**Background**

Makers of roller blinds, display panels and other large sheet goods mark patterns and labels on pieces that are too big for a bench-top marker. They need a floor-standing CO2 laser marking machine that marks a large sheet where it lies. It stands in a closed laser room with an interlocked door. The controller, in a cabinet of its own, and the water chiller already exist.

**Goals**

- 100 W of laser power, marking at up to 7,000 mm/s.
- Marks anywhere in a field 1.6 m square. Sheets 1.7 m square lie flat, and the bed bears 100 kg spread out.
- Lines no wider than 2.5 mm over the full field. For finer work the field may shrink to 1.2 m square, where lines must be at least 15% finer. The change takes under a minute, without touching the optics.
- Loading from the front and both sides, at a height of 600 to 800 mm. Long goods need something straight to lie against; whatever blocks the field must lift off.

**Constraints**

- Floor space 2.5 x 4 m and ceiling 3.5 m, cables included. At most 350 kg.
- Two people can roll it; in use it stands firm on an uneven floor.
- Supply 220 V, 50 Hz, 1,000 W through an IEC C14 inlet. The controller connects by 15-pin and 25-pin D-sub plugs, the chiller by hoses for 8 mm barbs.
- Nothing above the work may sink when the power fails.
- An emergency stop is within reach at each front corner. Opening the room's door or the cover over the high voltage shuts the laser off.
- 40 machines a year, in the middle price range. Processes and suppliers are open.

## Design

**Reaching 1.6 m at 7 m/s**

The speed settles the principle. A gantry that carries a nozzle at 7 m/s and stops within 100 mm needs 7² / (2 × 0.1) = 245 m/s², about 25 g. I therefore keep the mass still and swing the beam with two mirrors.

Bought galvanometers swing a mirror ±11°, so the beam swings ±22°. Half the field over tan 22° gives 800 / 0.404 = 1,980 mm as the least height. I put the second mirror 2,285 mm above the deck, which covers 1,846 mm across the bed and 1,879 mm along it.

A flat-field lens below the mirrors would fix that distance, and a smaller field would need another lens. Instead a small diverging lens (f -76.2) spreads the 8 mm beam, and a fixed objective (f 190.5) converges it. They stand 129 mm apart, so the beam at the objective is 8 × 205.2 / 76.2 = 21.5 mm wide. The deck is 2,640 mm from there, and an ideal beam gives a spot of 4 × 0.0106 × 2,640 / (π × 21.5) = 1.7 mm.

The finer line comes from lowering the head. 600 mm down, the distance is 2,040 mm and the spot shrinks by 23%, while the field is still 1,361 x 1,394 mm. The first lens must then move 4.8 mm. One set by hand could serve a single height with lines up to a fifth wider, but the operator would have to open the housing at every change. I give the lens a slide of ±5 mm, and the same slide corrects the longer path to the corners.

That slide weighs about 0.14 kg and runs on a size 12 miniature rail. A hollow voice coil around the beam gives it 8 N continuously. Along the field's edge the lens moves only 0.7 mm out and back in 0.23 s, so friction is most of its load.

The mirrors work hardest with the head down, where 7,000 mm/s takes 120°/s. The larger mirror weighs 21.5 g and is 50 mm wide: 0.0215 × 0.05² / 12 = 4.5 × 10⁻⁶ kg m². The motor's continuous 0.06 N m brings it to that speed in about 0.2 ms.

**Holding a laser three metres up**

A portal across the bed would put posts at its sides, where sheets are loaded. I stand a tower 480 mm wide and 800 mm deep behind the bed and let the head's mirrors reach 1,110 mm forward of it.

The 100 W glass tube is 1,450 mm long. It could lie low and send its beam up by mirrors, but the lift would then change the path and disturb the aim. I put tube, lenses and scan head on one base and lift them together. The housing reaches 1,000 mm before the guide faces and 1,050 mm behind them, so it nearly balances. Even the head alone, about 9 kg at 1,190 mm, loads each of the four guide blocks with only 88 × 1,190 / 220 / 2 = 240 N. The size 20 guides are rated at 17.8 kN.

The optical base is a 180 x 15 mm aluminium bar. Alone it would tilt under the head by 88 × (710² − 200²) / (2 × 70,000 × 50,600) = 5.8 mrad, or 13 mm on the deck, and would nod whenever the lift stops. Two ribs of 12 x 50 mm make the section up to 23 times stiffer, and two corner brackets brace the short front end before them. I expect about 0.3 mrad from this overhang. The platform under it bends too, so the whole tilt is to be tested.

**Lifting without sinking**

The carriage weighs about 660 N. A ball screw would run back under that and leave the brake to hold it alone. A Tr20 x 4 screw has a lead angle of 4°, so it holds as long as thread friction stays above 0.07. Grease can bring it close to that, so a spring-applied brake sits on the stepper's tail and grips whenever power is off. Without any friction the load would turn the screw with 660 × 0.004 / 2π = 0.42 N m; the brake holds 2 N m. The screw wastes torque: at half the stepper's 4.5 N m and 28% efficiency it lifts 2π × 0.28 × 2.25 / 0.004 = 990 N, half as much again as the load. At 15 mm/s the full way takes 40 s.

Two angular-contact bearings at the top carry the screw, so it hangs in tension; the lower bearing floats 0.5 mm each way. The screw stands behind the left front post, 200 mm off centre. The racking moment, 660 × 0.2 = 132 N m, puts some 300 N sideways on each block, which the guides take easily. One screw needs no synchronising. Rubber buffers end the travel and two inductive switches guard it.

**A bed that is mostly catalogue profile**

Forty machines a year pay for no casting tools, and a welded tower would need long guide faces machined on a frame nearly 3 m tall. Bed and tower are sawn 6063 profile: 40 x 40 and 40 x 80 mm in the bed, 80 x 80 mm for the posts. Most cross members are held by M8 screws in their ends, tightened through holes in the rails and posts.

The deck is 21 hollow slats, 15 mm thick, on five bearers 510 mm apart. If all 1,000 N stood on one slat between bearers, the stress would be about 67 MPa and the sag 2.7 mm. The same load spread over the deck puts some 300 N on a bearer, which bends it by less than 2 mm. The spot stays sharp over far more than that.

Two short fences stand at the front. A 120 x 200 mm box beam of about 11 kg lies along the middle as a side stop. Two tongues in a slat's slot hold it sideways, and it lifts off for full-field work.

Optical and drive pieces are milled from 6061, because their bores and seats set the alignment. Most flat plates are laser-cut, covers and junction box are bent sheet, and the tube's saddles are acetal. Dowels between base, front plate, neck and scan head bring the head back to its place after service.

**Power, water and stopping**

Mains enters a junction box on the tower's foot, through a residual-current breaker, a filter and a contactor. The contactor's 24 V loop runs through the key, both stops and the interlock socket. Any break drops the laser supply and all drives until the key is turned again. Two switches, under the covers of housing and scan head, and ready contacts from the three servo boards act on the high-voltage supply directly. With a switch under the housing's cover alone, the head could be opened onto a live beam. A flow switch blocks the laser without water.

Cables and two hoses hang in loops behind the tower. That is cheaper than a drag chain, but they swing.

**Putting it together**

The bed comes first, then the tower, which is bracketed to it at two heights, then the deck. No rung joins the left and right posts above 1,970 mm, so the carriage drops in from above. The housing and head, fitted out on a bench, are hoisted onto it. To change the tube, the cover and two saddle caps come off, and its hoses and high-voltage leads are unplugged. The exit window comes out downward with its ring.

**Check**

The shutter that I ask for below is not yet in the model that follows, and must be in it before it is released.

- Field: met with the beam lifted off, 1,846 x 1,879 mm, of which about 1,765 mm of the length lies behind the fences.
- Sheets of 1.7 m: met with the beam lifted off; 1,995 mm wide and 1,935 mm behind the fences.
- 100 kg: met; even on one slat it causes 67 MPa, and 6063-T6 yields at about 170 MPa.
- 100 W: met by the tube's rating.
- 7,000 mm/s: met in torque; accuracy at speed is to be tested.
- Line width: 1.7 mm in the middle and 2.0 mm in the corners, where the beam lands at a slant, for an ideal beam. A real tube is to be tested.
- Finer line: met, 23% on more than 1.2 m, in 40 s.
- Loading: met, 715 mm high; both sides are free, and from the front sheets pass over the 30 mm high fences. Long goods have the 2,040 mm beam to lie against, and it lifts off.
- Space: met, about 2.19 x 3.35 m and 3.14 m high.
- Mass: I estimate 290 to 320 kg, to be weighed.
- Rolling and standing: eight castors of 110 kg each, and eight levelling feet that lift them clear. The push is to be tested.
- Supply: the inlet and voltage are met; the power is to be tested. The four supplies are rated at 600 + 350 + 110 + 15 = 1,075 W together, which is over the limit, but the 350 W are there for peaks: three axes at 1 A and 24 V take 72 W continuously. With 100 W allowed for them, fan, brake and shutter, the load is 600 + 100 + 110 + 15 = 825 W, or about 970 W at the inlet if the supplies are 85% efficient. That is close, so it is to be measured with laser and lift running together.
- Controller and chiller connections: met, by 15-pin and 25-pin D-sub sockets on the junction box and two fittings with 8 mm barbs below it.
- No sinking: met. Thread friction alone is not sure on a greased screw, but the brake holds 2 N m against the 0.42 N m that the load puts on it without help from friction.
- Stops, door and high-voltage cover: met. A stop button sits 240 mm behind each front corner, the door's contact breaks the contactor's loop at the interlock socket, and the housing cover's switch blocks the high-voltage supply.
- Price: not costed.

One weak spot I cannot accept. The need for a shutter is missed, so the beam is off only while the tube is disabled: a spring-closed one must stand before the tube and open only while a job runs; its place and its cooling under 100 W are to be worked out.

The others stay open too. The lift counts steps without an encoder, so a lost step shows only at the next homing; the controller must home it at every change of height. A few per cent of the beam is clipped in the extreme corners, so jobs must keep to the 1.6 m square, or to 1.2 m with the head down. The tower's sway is to be measured, and the tower braced if it shows in the marks.

design.py (build123d, millimetres) builds the pieces and their assembly, and ends with product, the parts list, where each made piece names the folder of its shop programs. Part 1 of 4:

FILE: design.py
"""Large-format CO2 laser marker: slatted bed, four-post tower with a lift, 100 W glass tube, dynamic focus and two scan mirrors.

The controller (PC, marking card, monitor) has a cabinet of its own and the chiller stands by itself:
both are left out, and their cables and hoses end at the junction box on the tower's foot.
"""

import math
from collections import defaultdict
from functools import cache

from build123d import *


RIGHT, REAR, UP = Vector(1, 0, 0), Vector(0, 1, 0), Vector(0, 0, 1)
LEFT, FRONT, DOWN = -RIGHT, -REAR, -UP
BOTH = (-1, 1)


def grid(a, b):
    """The four corners of a rectangle a x b about its middle."""
    return [(i * a / 2, j * b / 2) for i in BOTH for j in BOTH]


# ---- Standards ----
PITCH = {3: 0.5, 4: 0.7, 5: 0.8, 6: 1, 8: 1.25, 12: 1.75}  # ISO 261 coarse
CLEAR = {3: 3.4, 4: 4.5, 5: 5.5, 6: 6.6, 8: 9}  # ISO 273 medium
CAP_HEAD = {3: (5.5, 2.5), 4: (7, 3), 5: (8.5, 4), 6: (10, 5), 8: (13, 6)}  # ISO 4762: head, key
LEAD_IN, COUNTERSINK = 0.5, 18  # the countersink takes ISO 10642 M8
BUTTON_HEAD = {3: (5.7, 2), 4: (7.6, 2.5), 5: (9.5, 3), 6: (10.5, 4), 8: (14, 5)}  # ISO 7380: head, key
DOWEL_D, DOWEL_L, DOWEL_HOLE, DOWEL_SLOT = 4, 12, 7, 5  # ISO 2338: a pair stands in blind H7 holes, and enters a hole and a slot
EDGE_BREAK = 0.3  # brushed by hand on the open cut edges of pieces too large to tumble
WASHER, TOOTHED_WASHER, CLINCH_HOLE = (10, 5.3, 1), (16, 5.3, 1.2), 5.4  # ISO 7089 M5, contact washer M5, self-clinching nut M4
CELL, CORE, SLOT_OPEN, KEY_HOLE, ACCESS_DEEP = 40, 6.8, 8.2, 7.5, 6  # 40 series profile, slot 8, core for M8
SLOTS = {40: (4.5, 20, 11.5), 30: (2.1, 16.6, 9)}  # by series: lip, width and depth of the slot
PROFILE_WALL, PROFILE_WEB, PROFILE_R = 2, 1.7, 1.5

# ---- Bed ----
BED, BED_TOP, LEG_Z, LOW_RAIL_Z, CAP_T = 2080, 700, 75, 125, 4
SPAN, LEG_XY = BED - 2 * CELL, (BED - CELL) / 2
LEG_L = BED_TOP - 2 * CELL - LEG_Z
CROSS_YS = [k * LEG_XY / 2 for k in range(-2, 3)]  # front rail, rear rail and three bearers between them
SLAT_N, SLAT_PITCH, SLAT_GAP, SLAT_H, SLAT_WALL, SLAT_FLOOR, SLAT_ACCESS = 21, 95, 0.4, 15, 1.6, 2, 9.5
DECK = BED_TOP + SLAT_H
FENCE, FENCE_L, FENCE_X, FENCE_Y, FENCE_SLATS = 30, 540, 390, -925, (2, 6)
BEAM_W, BEAM_H, BEAM_L, BEAM_WALL, BEAM_R, BEAM_Y = 120, 200, 2034, 3, 4, 10
TONGUE = (7.8, 6, 1)  # under each end of the beam, in the middle slat's slot: width, depth, lead-in
PAD_W, PAD_L, PAD_T, PAD_R, PAD_Y, PAD_GRIP, PAD_GRIP_X = 280, 400, 15, 25, -810, (110, 34), 98
CASTOR_X, CASTOR_H, CASTOR_HOLES, CASTOR_PLATE, CASTOR_TRAIL, CASTOR_TURN = 860, 100, 84, (104, 50, 4), 30, 35
WHEEL_D, WHEEL_W, FOOT_D, FOOT_H, FOOT_PAD_T = 75, 25, 80, 100, 4
STOP_Y, STOP_Z, STOP_BOX, STOP_HOLES = -780, BED_TOP - 1.5 * CELL, (120, 40, 26), 102  # on each side rail's outer face
STOP_BUTTON_AT, STOP_LAMP_AT, STOP_STROKE = -20, 28, 4
BRACKETS = {80: (38, 6, (20, 60)), 40: (36, 6, (20,)), 30: (28, 4, (15,))}  # by leg: width, flange, holes

# ---- Tower ----
TOWER_W, TOWER_D, TOWER_TOP, POST, FOOT_PLATE_T = 480, 800, 2920, 2 * CELL, 12
TOWER_Y = BED / 2
POST_X, POST_YS = (TOWER_W - POST) / 2, (TOWER_Y + POST / 2, TOWER_Y + TOWER_D - POST / 2)
POST_L = TOWER_TOP - LEG_Z - FOOT_PLATE_T
POST_Z = TOWER_TOP - POST_L / 2
RUNG_L, RUNG_ZS, RUNG_YS = TOWER_W - 2 * POST, (1120, 1950), (TOWER_Y + CELL / 2, TOWER_Y + TOWER_D - CELL / 2)
SIDE_RUNG_L, SIDE_RUNG_ZS = TOWER_D - 2 * POST, (125, 885, 1560, 2900)  # the third leaves room to draw the lift motor down
SIDE_RUNG_X, TOWER_CASTOR_YS = POST_X + CELL / 2, (1200, 1680)  # the tower rolls on castors of its own

# ---- Lift: it lies behind the front posts
LIFT_DOWN, LIFT_UP = 600, 5
GUIDE_X, GUIDE_Y = POST_X - CELL / 2, TOWER_Y + POST
GUIDE_20 = dict(length=920, w=20, h=17.5, waist=14.6, pitch=60, hole=6, head=9.5, sink=8.5, top=30, gap=4.6, block=(77.5, 50.5, 44), holes=(36, 32), thread=5, deep=6)  # HGH20 rail and block
GUIDE_12 = dict(length=60, w=12, h=8, waist=10, pitch=25, hole=3.5, head=6, sink=4.5, top=13, gap=3, block=(34.7, 21.7, 27), holes=(15, 20), thread=3, deep=3.5)  # MGN12 rail and block
CARRIER_W, CARRIER_L, CARRIER_T, CARRIER_Z, BLOCK_SPACING = 50, 300, 20, 2650, 220
CARRIER_SCREWS = (-105, -35, 35, 105)
SCREW_OFF, SCREW_D, SCREW_LEAD, JOURNAL_D, STUB_D = 95, 20, 4, 15, 12  # Tr20 x 4
SCREW_X, SCREW_Y = -POST_X, GUIDE_Y + SCREW_OFF
BEARING_D, BEARING_B, BEARING_SPLIT, BEARING_SHOULDER = 32, 9, 20.4, 27  # 6002 and 7002
SHELF_W, SHELF_T, SHELF_NOSE, UPRIGHT_T, UPRIGHT_H, UPRIGHT_HOLES = 72, 24, 35, 15, 56, (33, 48)
BUFFER_D, BUFFER_H, BEARING_COVER_T = 20, 15, 4
BUFFER_Y = GUIDE_20["top"] + CARRIER_T / 2 - SCREW_OFF
SHELF_TOP_Z = CARRIER_Z + CARRIER_L / 2 + LIFT_UP + BUFFER_H
SHELF_LOW_Z = CARRIER_Z - CARRIER_L / 2 - LIFT_DOWN - BUFFER_H
NEMA_SIDE, NEMA_HOLES, NEMA_PILOT, NEMA_FLANGE, NEMA_L, NEMA_SHAFT = 86, grid(69.6, 69.6), 73, 9, 80, (14, 37)  # NEMA 34
BRAKE_D, BRAKE_L = 72, 50  # on the stepper's tail
KEY_W, KEY_L, KEY_TOP = 5, 25, 9  # DIN 6885, 5 x 5
MOUNT_H, MOUNT_BORE, MOUNT_SEAT, MOUNT_WINDOW, MOUNT_SINK, BEARING_SCREWS = 62, 40, 3, 34, (10, 11), grid(47, 47)
COUPLING_Z, COUPLING_L = 22, 35
MOTOR_Z = SHELF_LOW_Z - SHELF_T - BEARING_COVER_T - MOUNT_H
NUT_D, NUT_FLANGE, NUT_FLANGE_T, NUT_HOLES = 30, 52, 10, grid(29, 29)
NUT_BLOCK_W, NUT_BLOCK_H, NUT_BLOCK_Z, NUT_BLOCK_SCREWS = 64, 40, 2560, grid(46, 22)

# ---- Carriage and platform ----
PLATE = 10
CHEEK_X = GUIDE_X - GUIDE_20["block"][2] / 2
CHEEK_BAND, CHEEK_H, CHEEK_TAIL, CHEEK_HEEL, CHEEK_WINDOW, CHEEK_WINDOW_Y = 120, 320, (95, 225), 460, (420, 56), 470
TOP_RUNG_L, PLATFORM_Z = 2 * (CHEEK_X - PLATE), 2820
PLATFORM_W, PLATFORM_L, PLATFORM_Y = 280, 1280, 1260
TIE_L, TIE_YS = PLATFORM_W - 2 * CELL, [k * (PLATFORM_L - CELL) / 2 for k in (-1, 0, 1)]

# ---- Laser housing: heights count from the beam ----
BEAM_Z, BASE_W, BASE_T, HOUSING_FRONT, HOUSING_L, HOUSING_H, SHEET, SHEET_R = 3000, 180, 15, 120, 2050, 180, 1.5, 3
HOUSING_REAR, HOUSING_Y, BASE_L = HOUSING_FRONT + HOUSING_L, HOUSING_FRONT + HOUSING_L / 2, HOUSING_L - 2 * PLATE
UNDER = PLATFORM_Z + 2 * CELL - BEAM_Z
BENCH, CEILING = UNDER + BASE_T, UNDER + HOUSING_H - SHEET
COVER_BEVEL = 12  # along the cover's two upper edges
END_SCREWS, HOLD_DOWN_X, LID_SCREW_X, BASE_DOWEL_X = (-42, 0, 42), 70, 50, 80
COVER_SCREWS = [k * 320 for k in range(-3, 4)]
SWITCH, SWITCH_HOLES, PLUNGER_X, PLUNGER_TOP = (27.8, 15.9, 10.3), [(-11.1, 5.15), (11.1, -5.15)], 6.3, 8.9  # V3 microswitch, as the cover presses it
SWITCH_X, SWITCH_Z = -25, CEILING - PLUNGER_TOP
METER_AT, METER_BEZEL, METER_CUT, METER_HOLES, POINTER_AT = (17, -67), (66, 28, 4), (48, 22), 58, (-38, -60)
THROAT, THROAT_Z = (92, 70), 16
# The inside of the housing
TUBE_D, TUBE_L, TUBE_Y, TUBE_NECK, TUBE_NECK_L, TUBE_CAP_L, TUBE_PORT, TUBE_STUB = 80, 1450, 1375, 40, 95, 22, 665, 36
ANODE_Y, ANODE_TIP, ANODE_WAY, BOOT_D, BOOT_ARM = TUBE_Y + 585, 52, (RIGHT + DOWN).normalized(), 30, 45
CATHODE_Y = TUBE_Y - TUBE_L / 2 + TUBE_CAP_L + 12
SADDLE_YS, SADDLE_T, SADDLE_W, SADDLE_SEAT, SADDLE_SCREW, SADDLE_FOOT, SADDLE_WINDOW = (TUBE_Y - 390, TUBE_Y + 390), 20, 132, 88, 60, 80, (70, 20)
LINER_T, LINER_STRETCH, SADDLE_FLARE = 5, 1, 30  # the liner is squeezed 20%, and lifts out of the flared seat
SADDLE_SET, JACK_X = 2, 66  # slots and jack screws set the tube 2 each way
ARCH_R, FOOT_T, FOOT_EDGE, ROOT_R = 52, 12, 8, 5.5
RIB_T, RIB_H, RIB_L, RIB_X, RIB_Y, RIB_SCREWS = 12, 50, 720, 83, 580, (-345, -300, -100, 100, 300, 345)
COMBINER_Y, DIODE_X, CELL_D, OPTIC_POST_W, OPTIC_POST_T, OPTIC_POST_FOOT = 560, 58, 40, 54, 12, 39
FOCUS_Y, FOCUS_TRAVEL, FOCUS_W, FOCUS_ENDS, FOCUS_TABLE, FOCUS_POST = 372, 5, 62, (-61, 51), -37, (10, 21)
RAIL_SEAT, REGISTER, REGISTER_PLAY = (67, 1, 3), 2, 0.04  # seats of rail, block, coil and magnet centre the coil in its gap
GUIDE_PLAY = 0.2  # rail and block are screwed down against the left flank of their seats; the right flank stands clear
FOCUS_SCREWS, FOCUS_DOWELS, FOCUS_BLOCK_Y = [(x, y - 15) for x, y in grid(46, 52)], [(0, -30), (0, 25)], -17
LENS_D, LENS_T, LENS_CLEAR, SLIDE_W, SLIDE_T, SLIDE_TOP, SLIDE_FOOT, SLIDE_FOOT_T = 19, 3, 15, 38, 10, 19, -30, 5
FOCUS_RAIL_Z = FOCUS_TABLE - RAIL_SEAT[1]
SLIDE_Z = FOCUS_RAIL_Z + GUIDE_12["top"]
COIL_D, COIL_SCREW, MAGNET_SCREW, MAGNET_D, MAGNET_L, MAGNET_Y = 34, 12.5, 17, 46, 34, FOCUS_ENDS[1] + REGISTER
COIL_PLATE_TOP, COIL_PLATE_ROW, COIL_PLATE_SCREW, COIL_PLATE_DOWEL = 28, -60, 12, 24
READER, READER_X, READER_HOLES, STOP_RING = (10, 24, 20), 25.5, 16, (24, 15, 3)
OBJECTIVE_Y, OBJECTIVE_D, OBJECTIVE_EDGE, OBJECTIVE_CLEAR = 243, 50.8, 4, 46
BARREL_D, BARREL_L, BARREL_COLLAR, BARREL_COLLAR_L, BARREL_THREAD, BARREL_THREAD_L, BARREL_RELIEF, BARREL_SEAT = 60, 60, 66, 25, 54, 10, 3, 15
LENS_RING_L, LENS_RING_PINS, LENS_GASKET, GASKET_SQUEEZE = 8, 49.5, (52.5, 46, 1), 0.15
HOLDER_W, HOLDER_T, HOLDER_TOP, HOLDER_FOOT, HOLDER_SCREW, SLIT = 90, 20, 38, 58, 38, 1.5
HOLDER_Y = OBJECTIVE_Y + OBJECTIVE_EDGE / 2 - BARREL_SEAT + BARREL_COLLAR_L + HOLDER_T / 2
HV_SUPPLY, HV_Y, HV_HOLES, CONDUIT_D = (160, 280, 76), 1490, grid(130, 300), 11
HV_GLAND, WIRE_GLAND, WIRE_WAYS = (ANODE_WAY.X * ANODE_TIP, 1820), (-22, 1700), grid(5, 5)
BASE_EARTHS, COVER_EARTH = {"supply": (70, 1700), "cover": (-60, 1700), "head": (-60, 170)}, (1700, -45)

# ---- Scan head: all counts from the X mirror's middle ----
HEAD_Y, HEAD_XS, HEAD_YS, HEAD_ZS, HEAD_R = -70, (-95, 115), (-140, 85), (-40, 137), 24
HEAD_MID, FLOOR_Z, BACK_Y, WALL_XS = sum(HEAD_XS) / 2, HEAD_ZS[0] + PLATE, HEAD_YS[1] - PLATE, (HEAD_XS[0] + PLATE / 2, HEAD_XS[1] - PLATE / 2)
INNER_FRONT, INNER_TOP = HEAD_YS[0] + SHEET, HEAD_ZS[1] - SHEET
HEAD_SWITCH_AT = (10, INNER_TOP - PLUNGER_TOP)  # on the left wall, pressed by the head's cover
HEAD_SWITCH_SCREWS = [(HEAD_SWITCH_AT[0] - x, HEAD_SWITCH_AT[1] + z) for x, z in SWITCH_HOLES]
BLEND_R, WALL_RIM, SEAM = 6, 6.5, 0.3  # the walls' rims are blended, and the cover lies between them
NECK_W, NECK_H, NECK_L, NECK_R, NECK_ROOM, POCKET_R = 150, 112, HOUSING_FRONT - HEAD_Y - HEAD_YS[1], 15, (120, 88), 10
NECK_X, NECK_FRONT_ZS, NECK_REAR_ZS = 68, (-15, 58), (BENCH + BRACKETS[80][2][1], 58)
NECK_DOWELS, FLOOR_DOWEL_XS = [(side * NECK_X, 20) for side in BOTH], (-65, 102)
FLOOR_SCREW_YS, BACK_SCREW_ZS, BACK_SCREW_XS = (-110, 45), (0, 110), (-82, 90)
HOOD_SCREWS = [(HEAD_MID + k * 92, BACK_Y + PLATE / 2) for k in (-1, 0, 1)]
WINDOW_CLEAR, WINDOW_D, WINDOW_T, WINDOW_SEAT, WINDOW_RING_D, WINDOW_RING_T, WINDOW_PCD, WINDOW_FLARE = 96, 101.6, 3, 4.6, 120, 5, 112, 3.5
WINDOW_CUP_D, WINDOW_CUP_BORE, WINDOW_CUP_H, CUP_EDGE = 105, 102, 4.4, 0.3  # the ring's collar holds window and seal
SIGNAL_AT, POWER_AT, HEAD_EARTH_AT, HEAD_VENTS, HEAD_VENT = (20, 58), (20, 112), (-12, 40), [(y, -6) for y in (-95, -75, -55)], (34, 10)
# The inside of the head
MIRROR_GAP, MIRROR_SWING, MIRROR_W, MIRROR_T, X_MIRROR_L, Y_MIRROR_L = 40, 11, 50, 3, 34, 66
MIRROR_ROOT, MIRROR_NECK, MIRROR_CORNER = 18, 24, (13, 11)  # a root tab keeps the holder out of the beam, which is 19 across here
WINDOW_X, WINDOW_Y = MIRROR_GAP - 2, 2  # where the beam comes down: the mirrors' faces lie before their axes
WINDOW_SCREWS = grid(WINDOW_PCD / math.sqrt(2), WINDOW_PCD / math.sqrt(2))
GALVO_D, GALVO_SEAT, GALVO_REAR_D, GALVO_L, GALVO_SHAFT, GALVO_SHAFT_L = 45, 34, 50, 70, 6, 11
CHUCK, CHUCK_ZS, CHUCK_BORE, CHUCK_SCREW, CHUCK_SCREW_Z, CHUCK_SLIT = (18, 14), (2, 23), 11, 5.7, 7, (1, 15)
CLAMP_W, CLAMP_LUG, CLAMP_T, CLAMP_SCREW, CLAMP_HOLES = 58, 37, 14, 30, [(-22, -22), (-22, 22)]
X_GALVO_Z, Y_GALVO_Y = MIRROR_NECK + X_MIRROR_L / 2, -MIRROR_NECK - Y_MIRROR_L / 2
BEAM_SEAL, FOAM_SQUEEZE, NOTCH_D, NOTCH_AT = (58, 35, 6), 0.25, 6, 17
SCANNER_XS, SCANNER_TOP = (-32, 90), X_GALVO_Z + GALVO_SEAT - CLAMP_T
SCANNER_YS = (Y_GALVO_Y - GALVO_SEAT + CLAMP_T, BACK_Y - BEAM_SEAL[2] * (1 - FOAM_SQUEEZE))
CHAMBER_XS, CHAMBER_YS, CHAMBER_TOP, INLET_D = (-25, 82), (-52, 57), 39, 34
SCANNER_SCREWS, SCANNER_DOWELS = [(-20, -64), (78, -64), (-22, 63), (80, 63)], [(-8, y) for y in (63, -64)]
BOARD, BOARD_AT, BOARD_HOLES, BOARD_FOOT, BOARD_GAP = (100, 70, 1.6), (-75, 30), grid(90, 60), 6, 15
BOARD_PLUGS = {"power": -32, "motor": -19, "sensor": -2, "command": 19.5, "ready": 35.5}
FAN, FAN_T, FAN_AT, FAN_BORE, FAN_HOLES, FILTER_T, FILTER_MAT_T = 50, 10, (-55, 104), 47, grid(40, 40), 6, 4
HEAD_GLAND, TERMINALS, TERMINALS_AT, TERMINALS_HOLES = (-48, 38), (64, 24, 18), (58, POWER_AT[1]), 72

# ---- Junction box: behind the bed
BOX_W, BOX_H, BOX_D, BOX_T, BOX_R, BOX_Z, BOX_RELIEF, LID_LIP = 420, 300, 110, 2, 2, 390, 5, 24
LID_GASKET_W, LID_GASKET_T, LID_PLAY = 10, 5, 0.5
LID_Y = BOX_D + LID_GASKET_T * (1 - FOAM_SQUEEZE)
BOX_HOLES, LID_HOLES, LID_HOLE_Y = grid(2 * GUIDE_X, 274), (-150, 150), 99
GEAR = {  # width, height, depth, and place on the back wall
    "Breaker": (36, 81, 70, -125, 60), "Contactor": (45, 78, 85, -65, 60), "Fuse block": (24, 60, 45, -20, 60), "Terminal strip": (66, 44, 30, 34, 60),
    "Stepper driver": (118, 76, 34, 133, 60), "Mains filter": (50, 60, 30, -115, -72), "Control supply": (18, 90, 55, -75, -72),
    "Lift supply": (30, 129, 97, -42, -66), "Drive supply": (215, 115, 30, 90, -68)}
GEAR_EAR, GEAR_FOOT_T = 6, 3
SOCKETS = {  # IEC 60807-3 and IEC 60320
    "DA-15": dict(flange=(39.1, 12.5), cut=(29, 11.6), apart=33.3, shell=(27.5, 10.7), mouth=(25.3, 8.4)),
    "DB-25": dict(flange=(53, 12.5), cut=(42.7, 11.6), apart=47, shell=(41.3, 10.7), mouth=(39, 8.4)),
    "C14": dict(flange=(50, 44), cut=(27.7, 40.2), apart=40, shell=(27, 39.5), mouth=(24, 16))}
SOCKET_R, START_Z, START_HOLE, INTERLOCK_Z, INTERLOCK_HOLE, PANEL_Y = 2, 100, 22.3, 45, 16.3, 55
SOCKETS_AT = {"DA-15": (30, -25), "DB-25": (80, -25), "C14": (PANEL_Y, -95)}
ENTRY, ENTRY_CUT, ENTRY_HOLES, ENTRY_X, ENTRY_PITCH = (190, 36, 12), (160, 24), 176, -20, 16
ENTRY_CABLES = {"left stop": 6, "lift motor": 6, "laser mains": 8, "laser control": 8, "scanner": 10, "head power": 6.3, "upper limit": 4, "lower limit": 4, "right stop": 6, "flow": 4}
WATER_ZS, WATER_HOLES, HOSE_D = (185, 125), 30, 11  # on the right rear post, below the box
BOX_EARTH, LID_EARTH = (-150, -60), (-150, -120)
CLIP_T, CLIP_OFF, CLIP_YS, CLIP_ZS = 1.2, 12, (700, 1280, 1860), (680, 1250, 1600, 1850, 2300, 2700)
STOP_CLIP_YS, STOP_CLIP_XS, STOP_CLIP_Z, RUNG_CLIP_XS = (-400, 250, 900), (900, 450), 592, (-58, -22)
COVER_CLEAR = {3: 4, 4: 5.5}  # holes in bent covers take up the brake's tolerance


# ---- Features that many pieces share; each works on the part being built ----

def block(xs, ys, zs, mode=Mode.ADD):
    with Locations((sum(xs) / 2, sum(ys) / 2, sum(zs) / 2)):
        Box(abs(xs[1] - xs[0]), abs(ys[1] - ys[0]), abs(zs[1] - zs[0]), mode=mode)


def about(size, middle=0):
    return (middle - size / 2, middle + size / 2)


def pins(points, way, d, length, mode=Mode.ADD):
    with Locations([Plane(origin=p, z_dir=way).location for p in points]):
        Cylinder(d / 2, length, align=(Align.CENTER, Align.CENTER, Align.MIN), mode=mode)


def holes(points, way, d, depth, mouth=0):
    """Flat-ended holes from the points; mouth is a 45 degree lead-in or countersink."""
    pins(points, way, d, depth, Mode.SUBTRACT)
    if mouth:
        with Locations([Plane(origin=p, z_dir=way).location for p in points]):
            Cone(d / 2 + mouth, d / 2, mouth, align=(Align.CENTER, Align.CENTER, Align.MIN), mode=Mode.SUBTRACT)


def dowel_holes(points, way):
    holes(points, way, DOWEL_D, DOWEL_HOLE, LEAD_IN)


def dowel_hole_and_slot(points, way):
    """The hole locates; the slot points at it, so it clocks the piece whatever the dowels' distance."""
    hole, slot = map(Vector, points)
    dowel_holes([hole], way)
    plane = Plane(origin=slot, x_dir=slot - hole, z_dir=way)
    for grow, depth, taper in ((0, DOWEL_HOLE, 0), (2 * LEAD_IN, LEAD_IN, 45)):
        with BuildSketch(plane) as mouth:
            SlotOverall(DOWEL_SLOT + grow, DOWEL_D + grow)
        extrude(mouth.sketch, depth, taper=taper, mode=Mode.SUBTRACT)


def sawn(section, length):
    """A length of profile along z, with the edges of both ends broken."""
    ends = extrude(section, length / 2, both=True).faces().filter_by(Axis.Z)
    chamfer([edge for edge in ends.edges() if not edge.is_closed], EDGE_BREAK)


def break_sheet_edges(faces, thick):
    """Breaks both sides of those faces that are cut across a sheet."""
    def across(edge):
        return edge.geom_type == GeomType.LINE and math.isclose(edge.length, thick)

    chamfer([edge for face in faces if sum(map(across, face.edges())) == 2 for edge in face.edges() if not across(edge)], EDGE_BREAK)


def outline(corners, plane=Plane.XY):
    """A face through corners (u, v) or (u, v, radius)."""
    with BuildSketch(plane) as face:
        with BuildLine():
            Polyline([c[:2] for c in corners], close=True)
        make_face()
        for radius in {c[2] for c in corners if len(c) > 2}:
            fillet([v for v in face.vertices() if any(c[2:] == (radius,) and math.dist(c[:2], (v.X, v.Y)) < 1e-6 for c in corners)], radius)
    return face.sketch


def rectangle(us, vs, radius=0):
    return [(u, v, radius)[:3 if radius else 2] for u, v in ((us[0], vs[0]), (us[1], vs[0]), (us[1], vs[1]), (us[0], vs[1]))]


def turned(section):
    """Revolves (radius, z) about z."""
    revolve(outline(section, Plane.XZ), Axis.Z)


def hexagon(flats, z0, z1, mode=Mode.ADD):
    r = flats / math.sqrt(3)
    extrude(outline([(r * math.cos(k * math.pi / 3), r * math.sin(k * math.pi / 3)) for k in range(6)], Plane.XY.offset(z0)), z1 - z0, dir=UP, mode=mode)


def quarter(points, turns):
    for _ in range(turns):
        points = [(-p[1], p[0], *p[2:]) for p in points]
    return points


@cache
def slotted_section(across, high, cell=CELL):
    """Section of a slotted profile of across x high cells."""
    lip, wide, deep = SLOTS[cell]
    half, wall = cell / 2, PROFILE_WALL
    floor, knee = half - deep - PROFILE_WEB, half - wide / 2 - PROFILE_WEB
    flank = [(SLOT_OPEN / 2, 0), (SLOT_OPEN / 2, lip), (wide / 2, lip), (wide / 2, knee), (floor, deep)]
    slot = [(-u, v) for u, v in flank] + flank[::-1]
    rim, corners, hollow = [], [], []
    for side in range(4):
        count, other = (across, high) if side % 2 == 0 else (high, across)
        u0, v0 = -count * half, -other * half
        rim += quarter([(u0, v0, PROFILE_R)] + [(u0 + half + k * cell + u, v0 + v) for k in range(count) for u, v in slot], side)
        corners.append(quarter(rectangle((u0 + wall, u0 + half - wide / 2 - PROFILE_WEB), (v0 + wall, v0 + half - wide / 2 - PROFILE_WEB)), side))
        if count == 2:
            neck = half - wide / 2 - wall
            arm = [(neck, v0 + wall), (neck, v0 + deep - wall), (deep, v0 + half - floor)]
            hollow += quarter([(-u, v) for u, v in arm[::-1]] + arm + [(deep, -deep)] * (other == 2), side)
    with BuildSketch() as section:
        add(outline(rim))
        for void in corners + [hollow] * bool(hollow):
            add(outline(void), mode=Mode.SUBTRACT)
        with GridLocations(cell, cell, across, high):
            Circle(CORE / 2, mode=Mode.SUBTRACT)
    return section.sketch


def tapped_ends(length, cores):
    for end in BOTH:
        holes([(x, y, end * length / 2) for x, y in cores], DOWN * end, 8, 26)


def key_holes(points, way, through):
    """The key reaches through these to the M8 heads that lie behind the far slot's lips."""
    holes(points, way, KEY_HOLE, through)


def footed(width, foot, top, sole=BENCH):
    """Corners of an upright that stands on the optical base with a foot to each side; top is its right half, from below."""
    half = [(foot + FOOT_EDGE, sole), (foot + FOOT_EDGE, sole + FOOT_T), (width / 2, sole + FOOT_T, ROOT_R), *top]
    return half + [(-p[0], *p[1:]) for p in half[::-1]]


def rail_holes(guide):
    count = int(guide["length"] // guide["pitch"]) + 1
    return [(k - (count - 1) / 2) * guide["pitch"] for k in range(count)]


TWO_CORES = [(0, -CELL / 2), (0, CELL / 2)]


# ---- Bed ----

def make_leg():
    with BuildPart() as leg:
        sawn(slotted_section(1, 1), LEG_L)
        holes([(0, 0, -LEG_L / 2)], UP, 12, 40)  # M12: the levelling foot goes up until the castor bears
    return leg.part


def make_lower_rail():
    with BuildPart() as rail:
        sawn(slotted_section(1, 1), SPAN)
    return rail.part


def make_side_rail():
    with BuildPart() as rail:
        sawn(slotted_section(1, 2), BED - 2 * CAP_T)
        key_holes([(CELL / 2, y, z) for _, y in TWO_CORES for z in CROSS_YS], LEFT, CELL)
    return rail.part


def make_cross_rail():
    with BuildPart() as rail:
        sawn(slotted_section(1, 2), SPAN)
        tapped_ends(SPAN, TWO_CORES)
    return rail.part


def slat_section():
    """A hollow plank with a 30 series slot along its middle."""
    lip, wide, _ = SLOTS[30]
    half, inner = (SLAT_PITCH - SLAT_GAP) / 2, wide / 2 + SLAT_WALL
    room = (half - inner) / 2 - SLAT_WALL
    with BuildSketch() as section:
        add(outline(rectangle((-half, half), (0, SLAT_H), PROFILE_R)))
        add(outline(rectangle(about(wide), (SLAT_FLOOR, SLAT_H - lip))), mode=Mode.SUBTRACT)
        add(outline(rectangle(about(SLOT_OPEN), (SLAT_FLOOR, SLAT_H))), mode=Mode.SUBTRACT)
        with Locations([(side * (inner + room / 2 + k * (room + SLAT_WALL)), SLAT_H / 2) for side in BOTH for k in (0, 1)]):
            Rectangle(room, SLAT_H - 2 * SLAT_WALL, mode=Mode.SUBTRACT)
    return section.sketch


def make_deck_slat():
    with BuildPart() as slat:
        sawn(slat_section(), BED)
        ends = [(0, SLAT_H, end * LEG_XY) for end in BOTH]
        holes(ends, FRONT, CLEAR[5], SLAT_H)
        holes(ends, FRONT, SLAT_ACCESS, ACCESS_DEEP)  # lets the screw's head into the slot
    return slat.part


def make_fence():
    with BuildPart() as fence:
        sawn(slotted_section(1, 1, FENCE), FENCE_L)
    return fence.part


def make_bed_beam():
    with BuildPart() as beam:
        with BuildSketch():
            RectangleRounded(BEAM_W, BEAM_H, BEAM_R)
            RectangleRounded(BEAM_W - 2 * BEAM_WALL, BEAM_H - 2 * BEAM_WALL, BEAM_R - BEAM_WALL, mode=Mode.SUBTRACT)
        extrude(amount=BEAM_L / 2, both=True)
        holes([(0, -BEAM_H / 2, 0)], REAR, 5, BEAM_WALL)  # vent for welding
    return beam.part


def make_beam_end():
    wide, deep, lead_in = TONGUE
    with BuildPart() as end:
        with BuildSketch() as plate:
            RectangleRounded(BEAM_W, BEAM_H, BEAM_R)
            with Locations((0, -BEAM_H / 2)):
                Rectangle(wide, 2 * deep)
            chamfer(plate.vertices().group_by(Axis.Y)[0], lead_in)
        extrude(amount=BEAM_WALL)
    return end.part


def make_blue_pad():
    with BuildPart() as pad:
        with BuildSketch():
            RectangleRounded(PAD_W, PAD_L, PAD_R)
            with Locations((PAD_GRIP_X, 0)):
                SlotOverall(*PAD_GRIP, rotation=90, mode=Mode.SUBTRACT)
        extrude(amount=PAD_T)
    return pad.part


# ---- Tower and lift ----

def make_post():
    with BuildPart() as post:
        sawn(slotted_section(2, 2), POST_L)
        key_holes([(CELL / 2, POST / 2, z - POST_Z) for z in SIDE_RUNG_ZS], FRONT, POST)
        holes([(x, y, -POST_L / 2) for x, y in grid(CELL, CELL)], UP, 8, 22)
    return post.part


def make_foot_plate():
    with BuildPart() as plate:
        with BuildSketch():
            RectangleRounded(POST, POST, 3)
        extrude(amount=FOOT_PLATE_T)
        holes([(x, y, 0) for x, y in grid(CELL, CELL)], UP, CLEAR[8], FOOT_PLATE_T)
        holes([(0, 0, 0)], UP, 12, FOOT_PLATE_T)
    return plate.part


def make_rung():
    with BuildPart() as rung:
        sawn(slotted_section(1, 1), RUNG_L)
    return rung.part


def make_side_rung():
    with BuildPart() as rung:
        sawn(slotted_section(1, 1), SIDE_RUNG_L)
        tapped_ends(SIDE_RUNG_L, [(0, 0)])
    return rung.part


def make_screw_bracket():
    with BuildPart() as bracket:  # about the screw's axis
        block(about(SHELF_W), (-SCREW_OFF, SHELF_NOSE), (0, SHELF_T))
        block(about(SHELF_W), (-SCREW_OFF, UPRIGHT_T - SCREW_OFF), (0, UPRIGHT_H))
        holes([(0, 0, SHELF_T)], DOWN, BEARING_SHOULDER, SHELF_T)
        holes([(0, 0, SHELF_T)], DOWN, BEARING_D, 2 * BEARING_B, LEAD_IN)  # H7 seat for 7002 and 6002 bearings
        holes([(x, y, SHELF_T) for x, y in BEARING_SCREWS], DOWN, 5, 13)
        holes([(side * CELL / 2, -SCREW_OFF, z) for side in BOTH for z in UPRIGHT_HOLES], REAR, CLEAR[6], UPRIGHT_T)
        holes([(0, BUFFER_Y, 0)], UP, 6, 14)
    return bracket.part


def make_bearing_cover():
    with BuildPart() as cover:
        with BuildSketch():
            RectangleRounded(NUT_BLOCK_W, NUT_BLOCK_W, 5)
            Circle(BEARING_SHOULDER / 2, mode=Mode.SUBTRACT)
            with Locations(BEARING_SCREWS):
                Circle(CLEAR[5] / 2, mode=Mode.SUBTRACT)
        extrude(amount=BEARING_COVER_T)
    return cover.part


def make_motor_mount():
    with BuildPart() as mount:  # from the motor's face
        block(about(NEMA_SIDE), about(NEMA_SIDE), (0, MOUNT_H))
        holes([(0, 0, 0)], UP, MOUNT_BORE, MOUNT_H)
        holes([(0, 0, 0)], UP, NEMA_PILOT + 0.1, MOUNT_SEAT, LEAD_IN)  # NEMA 34 pilot
        holes([(x, y, 0) for x, y in NEMA_HOLES], UP, 6, 15)
        holes([(x, y, 0) for x, y in BEARING_SCREWS], UP, CLEAR[5], MOUNT_H)
        holes([(x, y, 0) for x, y in BEARING_SCREWS], UP, *MOUNT_SINK)
        holes([(0, NEMA_SIDE / 2, COUPLING_Z + COUPLING_L / 2)], FRONT, MOUNT_WINDOW, NEMA_SIDE / 2)  # the key reaches the coupling here
    return mount.part


def make_nut_block():
    with BuildPart() as nut:
        reach = POST_X - CHEEK_X
        block((-NUT_BLOCK_W / 2, reach), about(NUT_BLOCK_W), (0, NUT_BLOCK_H))
        holes([(0, 0, 0)], UP, NUT_D, NUT_BLOCK_H, LEAD_IN)
        holes([(x, y, 0) for x, y in NUT_HOLES], UP, 5, 13)
        holes([(reach, y, NUT_BLOCK_H / 2 + z) for y, z in NUT_BLOCK_SCREWS], LEFT, 6, 14)
    return nut.part


def make_block_carrier():
    with BuildPart() as carrier:  # about the rail's middle
        edge = CHEEK_X - GUIDE_X
        block((edge, edge + CARRIER_W), (0, CARRIER_T), about(CARRIER_L))
        holes([(x, 0, end * BLOCK_SPACING / 2 + z) for end in BOTH for z, x in grid(*GUIDE_20["holes"])], REAR, CLEAR[5], CARRIER_T)  # HGH20 blocks
        holes([(edge, CARRIER_T / 2, z) for z in CARRIER_SCREWS], RIGHT, 6, 14)
    return carrier.part


# ---- Carriage and platform ----

CHEEK_CARRIER = [(GUIDE_Y + GUIDE_20["top"] + CARRIER_T / 2, CARRIER_Z + z) for z in CARRIER_SCREWS]
CHEEK_NUT = [(SCREW_Y + y, NUT_BLOCK_Z + NUT_BLOCK_H / 2 + z) for y, z in NUT_BLOCK_SCREWS]


def make_cheek(brushed=True):
    with BuildPart() as cheek:  # from its upper front corner; countersunk on both faces, so that it serves on either side
        edge = [(0, 0, 3), (0, -CHEEK_BAND, 3), (CHEEK_TAIL[0], -CHEEK_BAND, 12), (CHEEK_TAIL[0], -CHEEK_H, 12), (CHEEK_TAIL[1], -CHEEK_H, 12),
                (CHEEK_HEEL, -CHEEK_BAND, 12), (TOWER_D, -CHEEK_BAND, 3), (TOWER_D, 0, 3)]
        with BuildSketch(Plane.YZ):
            add(outline(edge))
            with Locations((CHEEK_WINDOW_Y, -CHEEK_BAND / 2)):
                SlotOverall(*CHEEK_WINDOW, mode=Mode.SUBTRACT)
        extrude(amount=PLATE / 2, both=True)
        if brushed:
            break_sheet_edges(cheek.faces(), PLATE)
        for face in BOTH:
            holes([(face * PLATE / 2, y - TOWER_Y, -CELL / 2) for y in RUNG_YS], LEFT * face, CLEAR[8], PLATE, (COUNTERSINK - CLEAR[8]) / 2)
        holes([(PLATE / 2, y - TOWER_Y, -CELL - z) for y in RUNG_YS for z in BRACKETS[80][2]], LEFT, 6, PLATE)
        holes([(PLATE / 2, y - TOWER_Y, z - PLATFORM_Z) for y, z in CHEEK_CARRIER + CHEEK_NUT], LEFT, CLEAR[6], PLATE)
    return cheek.part


def make_carriage_rung():
    with BuildPart() as rung:
        sawn(slotted_section(1, 1), TOP_RUNG_L)
        tapped_ends(TOP_RUNG_L, [(0, 0)])
    return rung.part


def make_platform_rail():
    with BuildPart() as rail:
        sawn(slotted_section(1, 2), PLATFORM_L)
        key_holes([(CELL / 2, y, z) for _, y in TWO_CORES for z in TIE_YS], LEFT, CELL)
    return rail.part


def make_platform_tie():
    with BuildPart() as tie:
        sawn(slotted_section(1, 2), TIE_L)
        tapped_ends(TIE_L, TWO_CORES)
    return tie.part


# ---- Laser housing ----

COMBINER_PLACE, DIODE_PLACE = Pos(0, COMBINER_Y) * Rot(0, 0, 45), Pos(DIODE_X, COMBINER_Y) * Rot(0, 0, -90)
HOLD_DOWNS = [(side * HOLD_DOWN_X, PLATFORM_Y + y) for side in BOTH for y in TIE_YS]
BRACE_FEET = [(side * NECK_X, HOUSING_FRONT + PLATE + y) for side in BOTH for y in BRACKETS[80][2]]
SADDLE_FEET = [(side * SADDLE_FOOT, y) for side in BOTH for y in SADDLE_YS]
SADDLE_JACKS = [(side * JACK_X, y) for side in BOTH for y in SADDLE_YS]
HOLDER_FEET = [(side * HOLDER_FOOT, HOLDER_Y) for side in BOTH]
OPTIC_FEET = [tuple((place * Pos(side * OPTIC_POST_FOOT, 0)).position)[:2] for place in (COMBINER_PLACE, DIODE_PLACE) for side in BOTH]
FOCUS_FEET = [(x, FOCUS_Y + y) for x, y in FOCUS_SCREWS]
RIB_FEET = [(side * RIB_X, RIB_Y + y) for side in BOTH for y in RIB_SCREWS]
HV_FEET = [(x, HV_Y + y) for x, y in HV_HOLES]


def make_optical_base():
    with BuildPart() as base:  # from the middle of its top
        block(about(BASE_W), about(BASE_L), (-BASE_T, 0))
        chamfer(base.edges().filter_by(Axis.Y).group_by(Axis.Z)[0], EDGE_BREAK)
        dowel_holes([(x, FOCUS_Y + y - HOUSING_Y, 0) for x, y in FOCUS_DOWELS], DOWN)
        for d, points in ((CLEAR[6], HOLD_DOWNS), (6, BRACE_FEET), (5, SADDLE_FEET + HOLDER_FEET + OPTIC_FEET + FOCUS_FEET + HV_FEET + RIB_FEET + [*BASE_EARTHS.values()]),
                          (8, SADDLE_JACKS), (20, [HV_GLAND, WIRE_GLAND])):  # M20 x 1.5 glands
            holes([(x, y - HOUSING_Y, 0) for x, y in points], DOWN, d, BASE_T)
        dowel_holes([(side * BASE_DOWEL_X, -BASE_L / 2, -BASE_T / 2) for side in BOTH], REAR)
        for side in BOTH:
            holes([(x, side * BASE_L / 2, -BASE_T / 2) for x in END_SCREWS], FRONT * side, 6, 14)
            holes([(side * BASE_W / 2, y, -BASE_T / 2) for y in COVER_SCREWS], LEFT * side, 4, 9)
    return base.part


def make_base_rib():
    with BuildPart() as rib:  # keeps the base straight within 0.3 mrad under the overhanging head
        block(about(RIB_T), about(RIB_L), (0, RIB_H))
        holes([(0, y, RIB_H) for y in RIB_SCREWS], DOWN, CLEAR[5], RIB_H)
    return rib.part


def housing_section(grow, radius):
    """The room under the cover, grown outward."""
    half, top, bevel = BASE_W / 2 + grow, CEILING + grow, COVER_BEVEL + grow * (2 - math.sqrt(2))
    side = [(half, UNDER), (half, top - bevel, radius), (half - bevel, top, radius)]
    return outline(side + [(-p[0], *p[1:]) for p in side[::-1]], Plane.XZ)


def end_plate():
    """What both end plates share, about the beam."""
    extrude(housing_section(0, SHEET_R + 2), PLATE, dir=REAR)
    holes([(x, 0, UNDER + BASE_T / 2) for x in END_SCREWS], REAR, CLEAR[6], PLATE)
    holes([(side * LID_SCREW_X, PLATE / 2, CEILING) for side in BOTH], DOWN, 4, 9)


def make_front_plate():
    with BuildPart() as plate:
        end_plate()
        with BuildSketch(Plane.XZ):
            with Locations((0, THROAT_Z)):
                RectangleRounded(*THROAT, POCKET_R)
            with Locations(METER_AT):
                RectangleRounded(*METER_CUT, 1)
        extrude(amount=-PLATE, mode=Mode.SUBTRACT)
        holes([(side * NECK_X, 0, z) for side in BOTH for z in NECK_REAR_ZS], REAR, CLEAR[6], PLATE)
        holes([(side * NECK_X, 0, BENCH + BRACKETS[80][2][0]) for side in BOTH], REAR, 6, PLATE)
        dowel_hole_and_slot([(x, 0, z) for x, z in NECK_DOWELS], REAR)
        dowel_hole_and_slot([(side * BASE_DOWEL_X, PLATE, UNDER + BASE_T / 2) for side in BOTH], FRONT)
        holes([(SWITCH_X + x, PLATE, SWITCH_Z + z) for x, z in SWITCH_HOLES], FRONT, 3, 8)
        holes([(METER_AT[0] + side * METER_HOLES / 2, 0, METER_AT[1]) for side in BOTH], REAR, 3, PLATE)
        holes([(POINTER_AT[0], 0, POINTER_AT[1])], REAR, 12, PLATE)
    return plate.part


HOSE_GLANDS = [(-52, -52), (52, 52)]


def make_rear_plate():
    with BuildPart() as plate:
        end_plate()
        holes([(x, 0, z) for x, z in HOSE_GLANDS], REAR, 20, PLATE)  # M20 x 1.5 glands
    return plate.part


def make_housing_cover(brushed=True):
    with BuildPart() as cover:
        for grow, mode in ((SHEET, Mode.ADD), (0, Mode.SUBTRACT)):
            extrude(housing_section(grow, SHEET_R + grow), HOUSING_L / 2, both=True, mode=mode)
        if brushed:
            break_sheet_edges(cover.faces(), SHEET)
        with BuildSketch(Plane.YZ):
            with Locations([(y, UNDER + BASE_T / 2) for y in COVER_SCREWS]):
                Circle(COVER_CLEAR[4] / 2)
        extrude(amount=BASE_W, both=True, mode=Mode.SUBTRACT)
        holes([(x, y, CEILING) for x, y in grid(2 * LID_SCREW_X, HOUSING_L - PLATE)], UP, COVER_CLEAR[4], SHEET)
        holes([(-BASE_W / 2, COVER_EARTH[0] - HOUSING_Y, COVER_EARTH[1])], LEFT, CLEAR[5], SHEET)
    return cover.part


def saddle_seat():
    """An arc above and below the liner, with flanks that open toward the joint."""
    r, flare = SADDLE_SEAT / 2, math.radians(SADDLE_FLARE)
    return outline([(r / math.cos(flare), 0), (0, r / math.sin(flare), r), (-r / math.cos(flare), 0), (0, -r / math.sin(flare), r)])


def make_saddle():
    with BuildPart() as saddle:
        with BuildSketch(Plane.XZ):
            add(outline(footed(SADDLE_W, SADDLE_FOOT, [(SADDLE_W / 2, 0)], BENCH + SADDLE_SET)))
            add(saddle_seat(), mode=Mode.SUBTRACT)
            with Locations((0, BENCH + SADDLE_WINDOW[1])):
                SlotOverall(*SADDLE_WINDOW, mode=Mode.SUBTRACT)  # cable way
        extrude(amount=SADDLE_T / 2, both=True)
        with BuildSketch(Plane.XY.offset(BENCH + SADDLE_SET)), GridLocations(2 * SADDLE_FOOT, 1, 2, 1):
            SlotCenterToCenter(2 * SADDLE_SET, CLEAR[5])
        extrude(amount=FOOT_T, mode=Mode.SUBTRACT)
        holes([(side * SADDLE_SCREW, 0, 0) for side in BOTH], DOWN, 5, 16)
    return saddle.part


def make_saddle_cap():
    with BuildPart() as cap:
        with BuildSketch(Plane.XZ) as arch:
            Circle(ARCH_R)
            Rectangle(SADDLE_W, 2 * FOOT_T)
            split(bisect_by=Plane.ZX)
            fillet([v for v in arch.vertices() if abs(v.Y - FOOT_T) < 1e-6 and abs(v.X) < ARCH_R], ROOT_R)
            add(saddle_seat(), mode=Mode.SUBTRACT)
        extrude(amount=SADDLE_T / 2, both=True)
        holes([(side * SADDLE_SCREW, 0, 0) for side in BOTH], UP, CLEAR[5], FOOT_T)
    return cap.part


def make_optic_post():
    with BuildPart() as post:  # holds the combiner or the red diode
        half = OPTIC_POST_W / 2
        extrude(outline(footed(OPTIC_POST_W, OPTIC_POST_FOOT, [(half, half, 12)]), Plane.XZ), OPTIC_POST_T / 2, both=True)
        holes([(0, OPTIC_POST_T / 2, 0)], FRONT, CELL_D, OPTIC_POST_T, LEAD_IN)
        holes([(side * OPTIC_POST_FOOT, 0, BENCH) for side in BOTH], UP, CLEAR[5], FOOT_T)
        holes([(0, 0, half)], DOWN, 4, half)
    return post.part


def make_focus_base():
    with BuildPart() as base:  # about the focus lens
        block(about(FOCUS_W), FOCUS_ENDS, (BENCH, FOCUS_TABLE))
        block(about(FOCUS_W), (FOCUS_ENDS[0], FOCUS_ENDS[0] + FOCUS_POST[0]), (BENCH, FOCUS_TABLE + FOCUS_POST[1]))
        holes([(x, y, BENCH) for x, y in FOCUS_SCREWS], UP, CLEAR[5], FOCUS_TABLE - BENCH)
        dowel_hole_and_slot([(x, y, BENCH) for x, y in FOCUS_DOWELS], UP)
        long, deep, radius = RAIL_SEAT
        extrude(outline(rectangle(about(GUIDE_12["w"] + GUIDE_PLAY, GUIDE_PLAY / 2), about(long, FOCUS_BLOCK_Y), radius), Plane.XY.offset(FOCUS_TABLE)), deep, dir=DOWN, mode=Mode.SUBTRACT)
        holes([(0, FOCUS_BLOCK_Y + y, FOCUS_RAIL_Z) for y in rail_holes(GUIDE_12)], DOWN, 3, 8.5)  # MGN12 rail
        holes([(READER_X, FOCUS_BLOCK_Y + end * READER_HOLES / 2, FOCUS_TABLE) for end in BOTH], DOWN, 3, 8.5)
        holes([(0, FOCUS_ENDS[0], SLIDE_Z + SLIDE_FOOT_T - 1)], REAR, 3, FOCUS_POST[0])
        holes([(side * COIL_PLATE_SCREW, FOCUS_ENDS[1], COIL_PLATE_ROW) for side in BOTH], FRONT, 5, 13)
        dowel_holes([(side * COIL_PLATE_DOWEL, FOCUS_ENDS[1], COIL_PLATE_ROW) for side in BOTH], FRONT)
    return base.part


def coil_plate_outline():
    return outline(rectangle(about(FOCUS_W), (BENCH + 10, COIL_PLATE_TOP), 5), Plane.XZ)


def make_coil_plate():
    with BuildPart() as plate:
        extrude(coil_plate_outline(), PLATE, dir=REAR)
        holes([(0, 0, 0)], REAR, LENS_CLEAR, PLATE)
        holes([(0, 0, 0)], REAR, MAGNET_D + REGISTER_PLAY, REGISTER, LEAD_IN)
        holes([(side * MAGNET_SCREW, 0, 0) for side in BOTH], REAR, CLEAR[4], PLATE)
        holes([(side * COIL_PLATE_SCREW, 0, COIL_PLATE_ROW) for side in BOTH], REAR, CLEAR[5], PLATE)
        dowel_hole_and_slot([(side * COIL_PLATE_DOWEL, 0, COIL_PLATE_ROW) for side in BOTH], REAR)
    return plate.part


def make_lens_carrier():
    with BuildPart() as carrier:  # about the focus lens
        back = SLIDE_T / 2 + REGISTER
        block(about(SLIDE_W), (-SLIDE_T / 2, back), (SLIDE_Z - REGISTER, SLIDE_TOP))
        block(about(SLIDE_W), (SLIDE_FOOT, 0), (SLIDE_Z - REGISTER, SLIDE_Z + SLIDE_FOOT_T))
        block(about(GUIDE_12["block"][2] + GUIDE_PLAY, GUIDE_PLAY / 2), (SLIDE_FOOT, back), (SLIDE_Z - REGISTER, SLIDE_Z), Mode.SUBTRACT)
        holes([(0, back, 0)], FRONT, COIL_D + REGISTER_PLAY, REGISTER, LEAD_IN)
        holes([(0, -SLIDE_T / 2, 0)], REAR, LENS_CLEAR, SLIDE_T)
        holes([(0, -SLIDE_T / 2, 0)], REAR, LENS_D + 0.2, (SLIDE_T + LENS_T) / 2)
        holes([(side * COIL_SCREW, -SLIDE_T / 2, 0) for side in BOTH], REAR, CLEAR[3], SLIDE_T)
        holes([(x, FOCUS_BLOCK_Y + y, SLIDE_Z) for y, x in grid(*GUIDE_12["holes"])], UP, CLEAR[3], SLIDE_FOOT_T)  # MGN12 block
    return carrier.part


def objective_mount_outline():
    return outline(footed(HOLDER_W, HOLDER_FOOT, [(HOLDER_W / 2, HOLDER_TOP, 2)]), Plane.XZ)


def make_objective_mount():
    with BuildPart() as mount:
        extrude(objective_mount_outline(), HOLDER_T / 2, both=True)
        holes([(0, -HOLDER_T / 2, 0)], REAR, BARREL_D, HOLDER_T, LEAD_IN)
        holes([(side * HOLDER_FOOT, 0, BENCH) for side in BOTH], UP, CLEAR[5], FOOT_T)
        holes([(HOLDER_SCREW, 0, HOLDER_TOP)], DOWN, CLEAR[5], HOLDER_TOP)
        holes([(HOLDER_SCREW, 0, 0)], DOWN, 5, 15)
        block((0, HOLDER_W), about(HOLDER_T), about(SLIT), Mode.SUBTRACT)
    return mount.part


def make_objective_barrel():
    with BuildPart() as barrel:  # from its mouth
        body, collar, thread, seat, relief = BARREL_D / 2 - 0.02, BARREL_COLLAR / 2, BARREL_THREAD / 2, OBJECTIVE_D / 2 + 0.1, BARREL_THREAD_L + BARREL_RELIEF
        turned([(thread, 0), (collar - LEAD_IN, 0), (collar, -LEAD_IN), (collar, -BARREL_COLLAR_L), (body, -BARREL_COLLAR_L), (body, LEAD_IN - BARREL_L), (body - LEAD_IN, -BARREL_L),
                (OBJECTIVE_CLEAR / 2, -BARREL_L), (OBJECTIVE_CLEAR / 2, -BARREL_SEAT), (seat, -BARREL_SEAT), (seat, -relief),
                (thread + 0.3, -relief), (thread + 0.3, -BARREL_THREAD_L), (thread, -BARREL_THREAD_L)])  # M54 x 1 with its relief
    return barrel.part


def make_lens_ring():
    with BuildPart() as ring:  # M54 x 1
        r = BARREL_THREAD / 2
        turned([(OBJECTIVE_CLEAR / 2, 0), (r - LEAD_IN, 0), (r, LEAD_IN), (r, LENS_RING_L - LEAD_IN), (r - LEAD_IN, LENS_RING_L), (OBJECTIVE_CLEAR / 2, LENS_RING_L)])
        holes([(side * LENS_RING_PINS / 2, 0, LENS_RING_L) for side in BOTH], DOWN, 1.6, 2.5)  # for a pin spanner
    return ring.part


# ---- Scan head ----

def neck_outline():
    return outline(rectangle(about(NECK_W), (HEAD_ZS[0], HEAD_ZS[0] + NECK_H), NECK_R), Plane.XZ)

def make_neck():
    with BuildPart() as neck:  # about the beam, from its front face
        middle = HEAD_ZS[0] + NECK_H / 2
        extrude(neck_outline(), NECK_L, dir=REAR)
        extrude(outline(rectangle(about(NECK_ROOM[0]), about(NECK_ROOM[1], middle), POCKET_R), Plane.XZ), NECK_L, dir=REAR, mode=Mode.SUBTRACT)
        holes([(side * NECK_X, 0, z) for side in BOTH for z in NECK_FRONT_ZS], REAR, 6, 19)
        holes([(side * NECK_X, NECK_L, z) for side in BOTH for z in NECK_REAR_ZS], FRONT, 6, 19)
        dowel_holes([(x, 0, z) for x, z in NECK_DOWELS], REAR)
        dowel_holes([(x, NECK_L, z) for x, z in NECK_DOWELS], FRONT)
    return neck.part


BACK_SCREWS = [(x, z) for x in WALL_XS for z in BACK_SCREW_ZS] + [(x, FLOOR_Z - PLATE / 2) for x in BACK_SCREW_XS]
FAN_SCREWS = [(FAN_AT[0] + x, FAN_AT[1] + z) for x, z in FAN_HOLES]
TERMINALS_SCREWS = [(TERMINALS_AT[0] + side * TERMINALS_HOLES / 2, TERMINALS_AT[1]) for side in BOTH]


def make_head_back():
    with BuildPart() as back:
        (left, right), low, corner = HEAD_XS, HEAD_ZS[0], BLEND_R - SHEET
        extrude(outline([(left, low), (right, low), (right, INNER_TOP, corner), (left, INNER_TOP, corner)], Plane.XZ), PLATE, dir=REAR)
        for d, points in ((INLET_D, [(0, 0)]), (FAN_BORE - 2, [FAN_AT]), (CLEAR[3], FAN_SCREWS), (3, TERMINALS_SCREWS), (CLEAR[5], BACK_SCREWS),
                          (CLEAR[6], [(side * NECK_X, z) for side in BOTH for z in NECK_FRONT_ZS]), (20, [HEAD_GLAND])):  # M20 x 1.5 gland
            holes([(x, 0, z) for x, z in points], REAR, d, PLATE)
        dowel_hole_and_slot([(x, PLATE, z) for x, z in NECK_DOWELS], FRONT)
        dowel_hole_and_slot([(x, 0, low + PLATE / 2) for x in FLOOR_DOWEL_XS], REAR)
        holes([(x, y - BACK_Y, INNER_TOP) for x, y in HOOD_SCREWS], DOWN, 3, 8.5)
    return back.part


def head_floor_outline():
    (left, right), corner = HEAD_XS, BLEND_R - SHEET
    return outline([(left, INNER_FRONT, corner), (right, INNER_FRONT, corner), (right, BACK_Y), (left, BACK_Y)])


def make_head_floor():
    with BuildPart() as floor:  # from its underside
        extrude(head_floor_outline(), PLATE, dir=UP)
        holes([(WINDOW_X, WINDOW_Y, 0)], UP, WINDOW_CLEAR, PLATE)
        holes([(WINDOW_X, WINDOW_Y, 0)], UP, WINDOW_CUP_D + 0.2, WINDOW_SEAT, LEAD_IN)
        dowel_holes([(x, y, PLATE) for x, y in SCANNER_DOWELS], DOWN)
        dowel_holes([(x, BACK_Y, PLATE / 2) for x in FLOOR_DOWEL_XS], FRONT)
        for d, points in ((3, [(WINDOW_X + x, WINDOW_Y + y) for x, y in WINDOW_SCREWS]), (CLEAR[5], SCANNER_SCREWS + [(x, y) for x in WALL_XS for y in FLOOR_SCREW_YS])):
            holes([(x, y, 0) for x, y in points], UP, d, PLATE)
        holes([(x, BACK_Y, PLATE / 2) for x in BACK_SCREW_XS], FRONT, 5, 13)
        holes([(HEAD_MID, INNER_FRONT, PLATE / 2)], REAR, 3, 8.5)
    return floor.part


def wall_outline(front, top, radius):
    return outline([(front, FLOOR_Z), (BACK_Y, FLOOR_Z), (BACK_Y, top), (front, top, radius)], Plane.YZ)


WALL_EDGE, WALL_LEDGE = (HEAD_YS[0], HEAD_ZS[1], HEAD_R + SHEET), (INNER_FRONT, INNER_TOP, HEAD_R + 0.5)


def head_wall(side):
    """What both side walls share, about the wall's middle plane: a blended rim, and inside it a ledge for the cover."""
    with BuildPart() as wall:
        extrude(Pos(side * PLATE / 2, 0, 0) * wall_outline(*WALL_EDGE), WALL_RIM, dir=LEFT * side)
        outside = wall.faces().sort_by(Axis((0, 0, 0), RIGHT * side))[-1]
        fillet([edge for edge in outside.edges() if edge.center().Y < BACK_Y - 1 and edge.center().Z > FLOOR_Z + 1], BLEND_R)
        extrude(Pos(-side * PLATE / 2, 0, 0) * wall_outline(*WALL_LEDGE), PLATE - WALL_RIM, dir=RIGHT * side)
        holes([(0, y, FLOOR_Z) for y in FLOOR_SCREW_YS], UP, 5, 13)
        holes([(0, BACK_Y, z) for z in BACK_SCREW_ZS], FRONT, 5, 13)
    return wall.part


def make_left_wall():
    with BuildPart() as wall:
        add(head_wall(-1))
        socket = SOCKETS["DA-15"]
        with BuildSketch(Plane.YZ):
            with Locations(SIGNAL_AT):
                RectangleRounded(*socket["cut"], SOCKET_R)  # D-sub DA-15
            with Locations(HEAD_VENTS):
                SlotOverall(*HEAD_VENT, rotation=90)
        extrude(amount=PLATE, both=True, mode=Mode.SUBTRACT)
        taps = [(SIGNAL_AT[0] + end * socket["apart"] / 2, SIGNAL_AT[1]) for end in BOTH] + [(BOARD_AT[0] + y, BOARD_AT[1] + z) for y, z in BOARD_HOLES]
        holes([(PLATE / 2, y, z) for y, z in taps], LEFT, 3, PLATE)
        holes([(PLATE / 2, *HEAD_EARTH_AT)], LEFT, 5, PLATE)
        holes([(PLATE / 2, y, z) for y, z in HEAD_SWITCH_SCREWS], LEFT, 3, 8)
    return wall.part


def make_right_wall():
    with BuildPart() as wall:
        add(head_wall(1))
        holes([(PLATE / 2, *POWER_AT)], LEFT, 12, PLATE)  # M12 x 1.5 gland
    return wall.part


def make_head_cover(brushed=True):
    with BuildPart() as cover:
        (front, rear), (low, top) = HEAD_YS, HEAD_ZS
        section = [(front, low), (INNER_FRONT, low), (INNER_FRONT, INNER_TOP, HEAD_R), (rear, INNER_TOP), (rear, top), (front, top, HEAD_R + SHEET)]
        extrude(outline(section, Plane.YZ.offset(HEAD_MID)), HEAD_XS[1] - HEAD_MID - WALL_RIM - SEAM, both=True)
        if brushed:
            break_sheet_edges(cover.faces(), SHEET)
        holes([(HEAD_MID, front, low + PLATE / 2)], REAR, COVER_CLEAR[3], SHEET)
        holes([(x, y, top) for x, y in HOOD_SCREWS], DOWN, COVER_CLEAR[3], SHEET)
    return cover.part
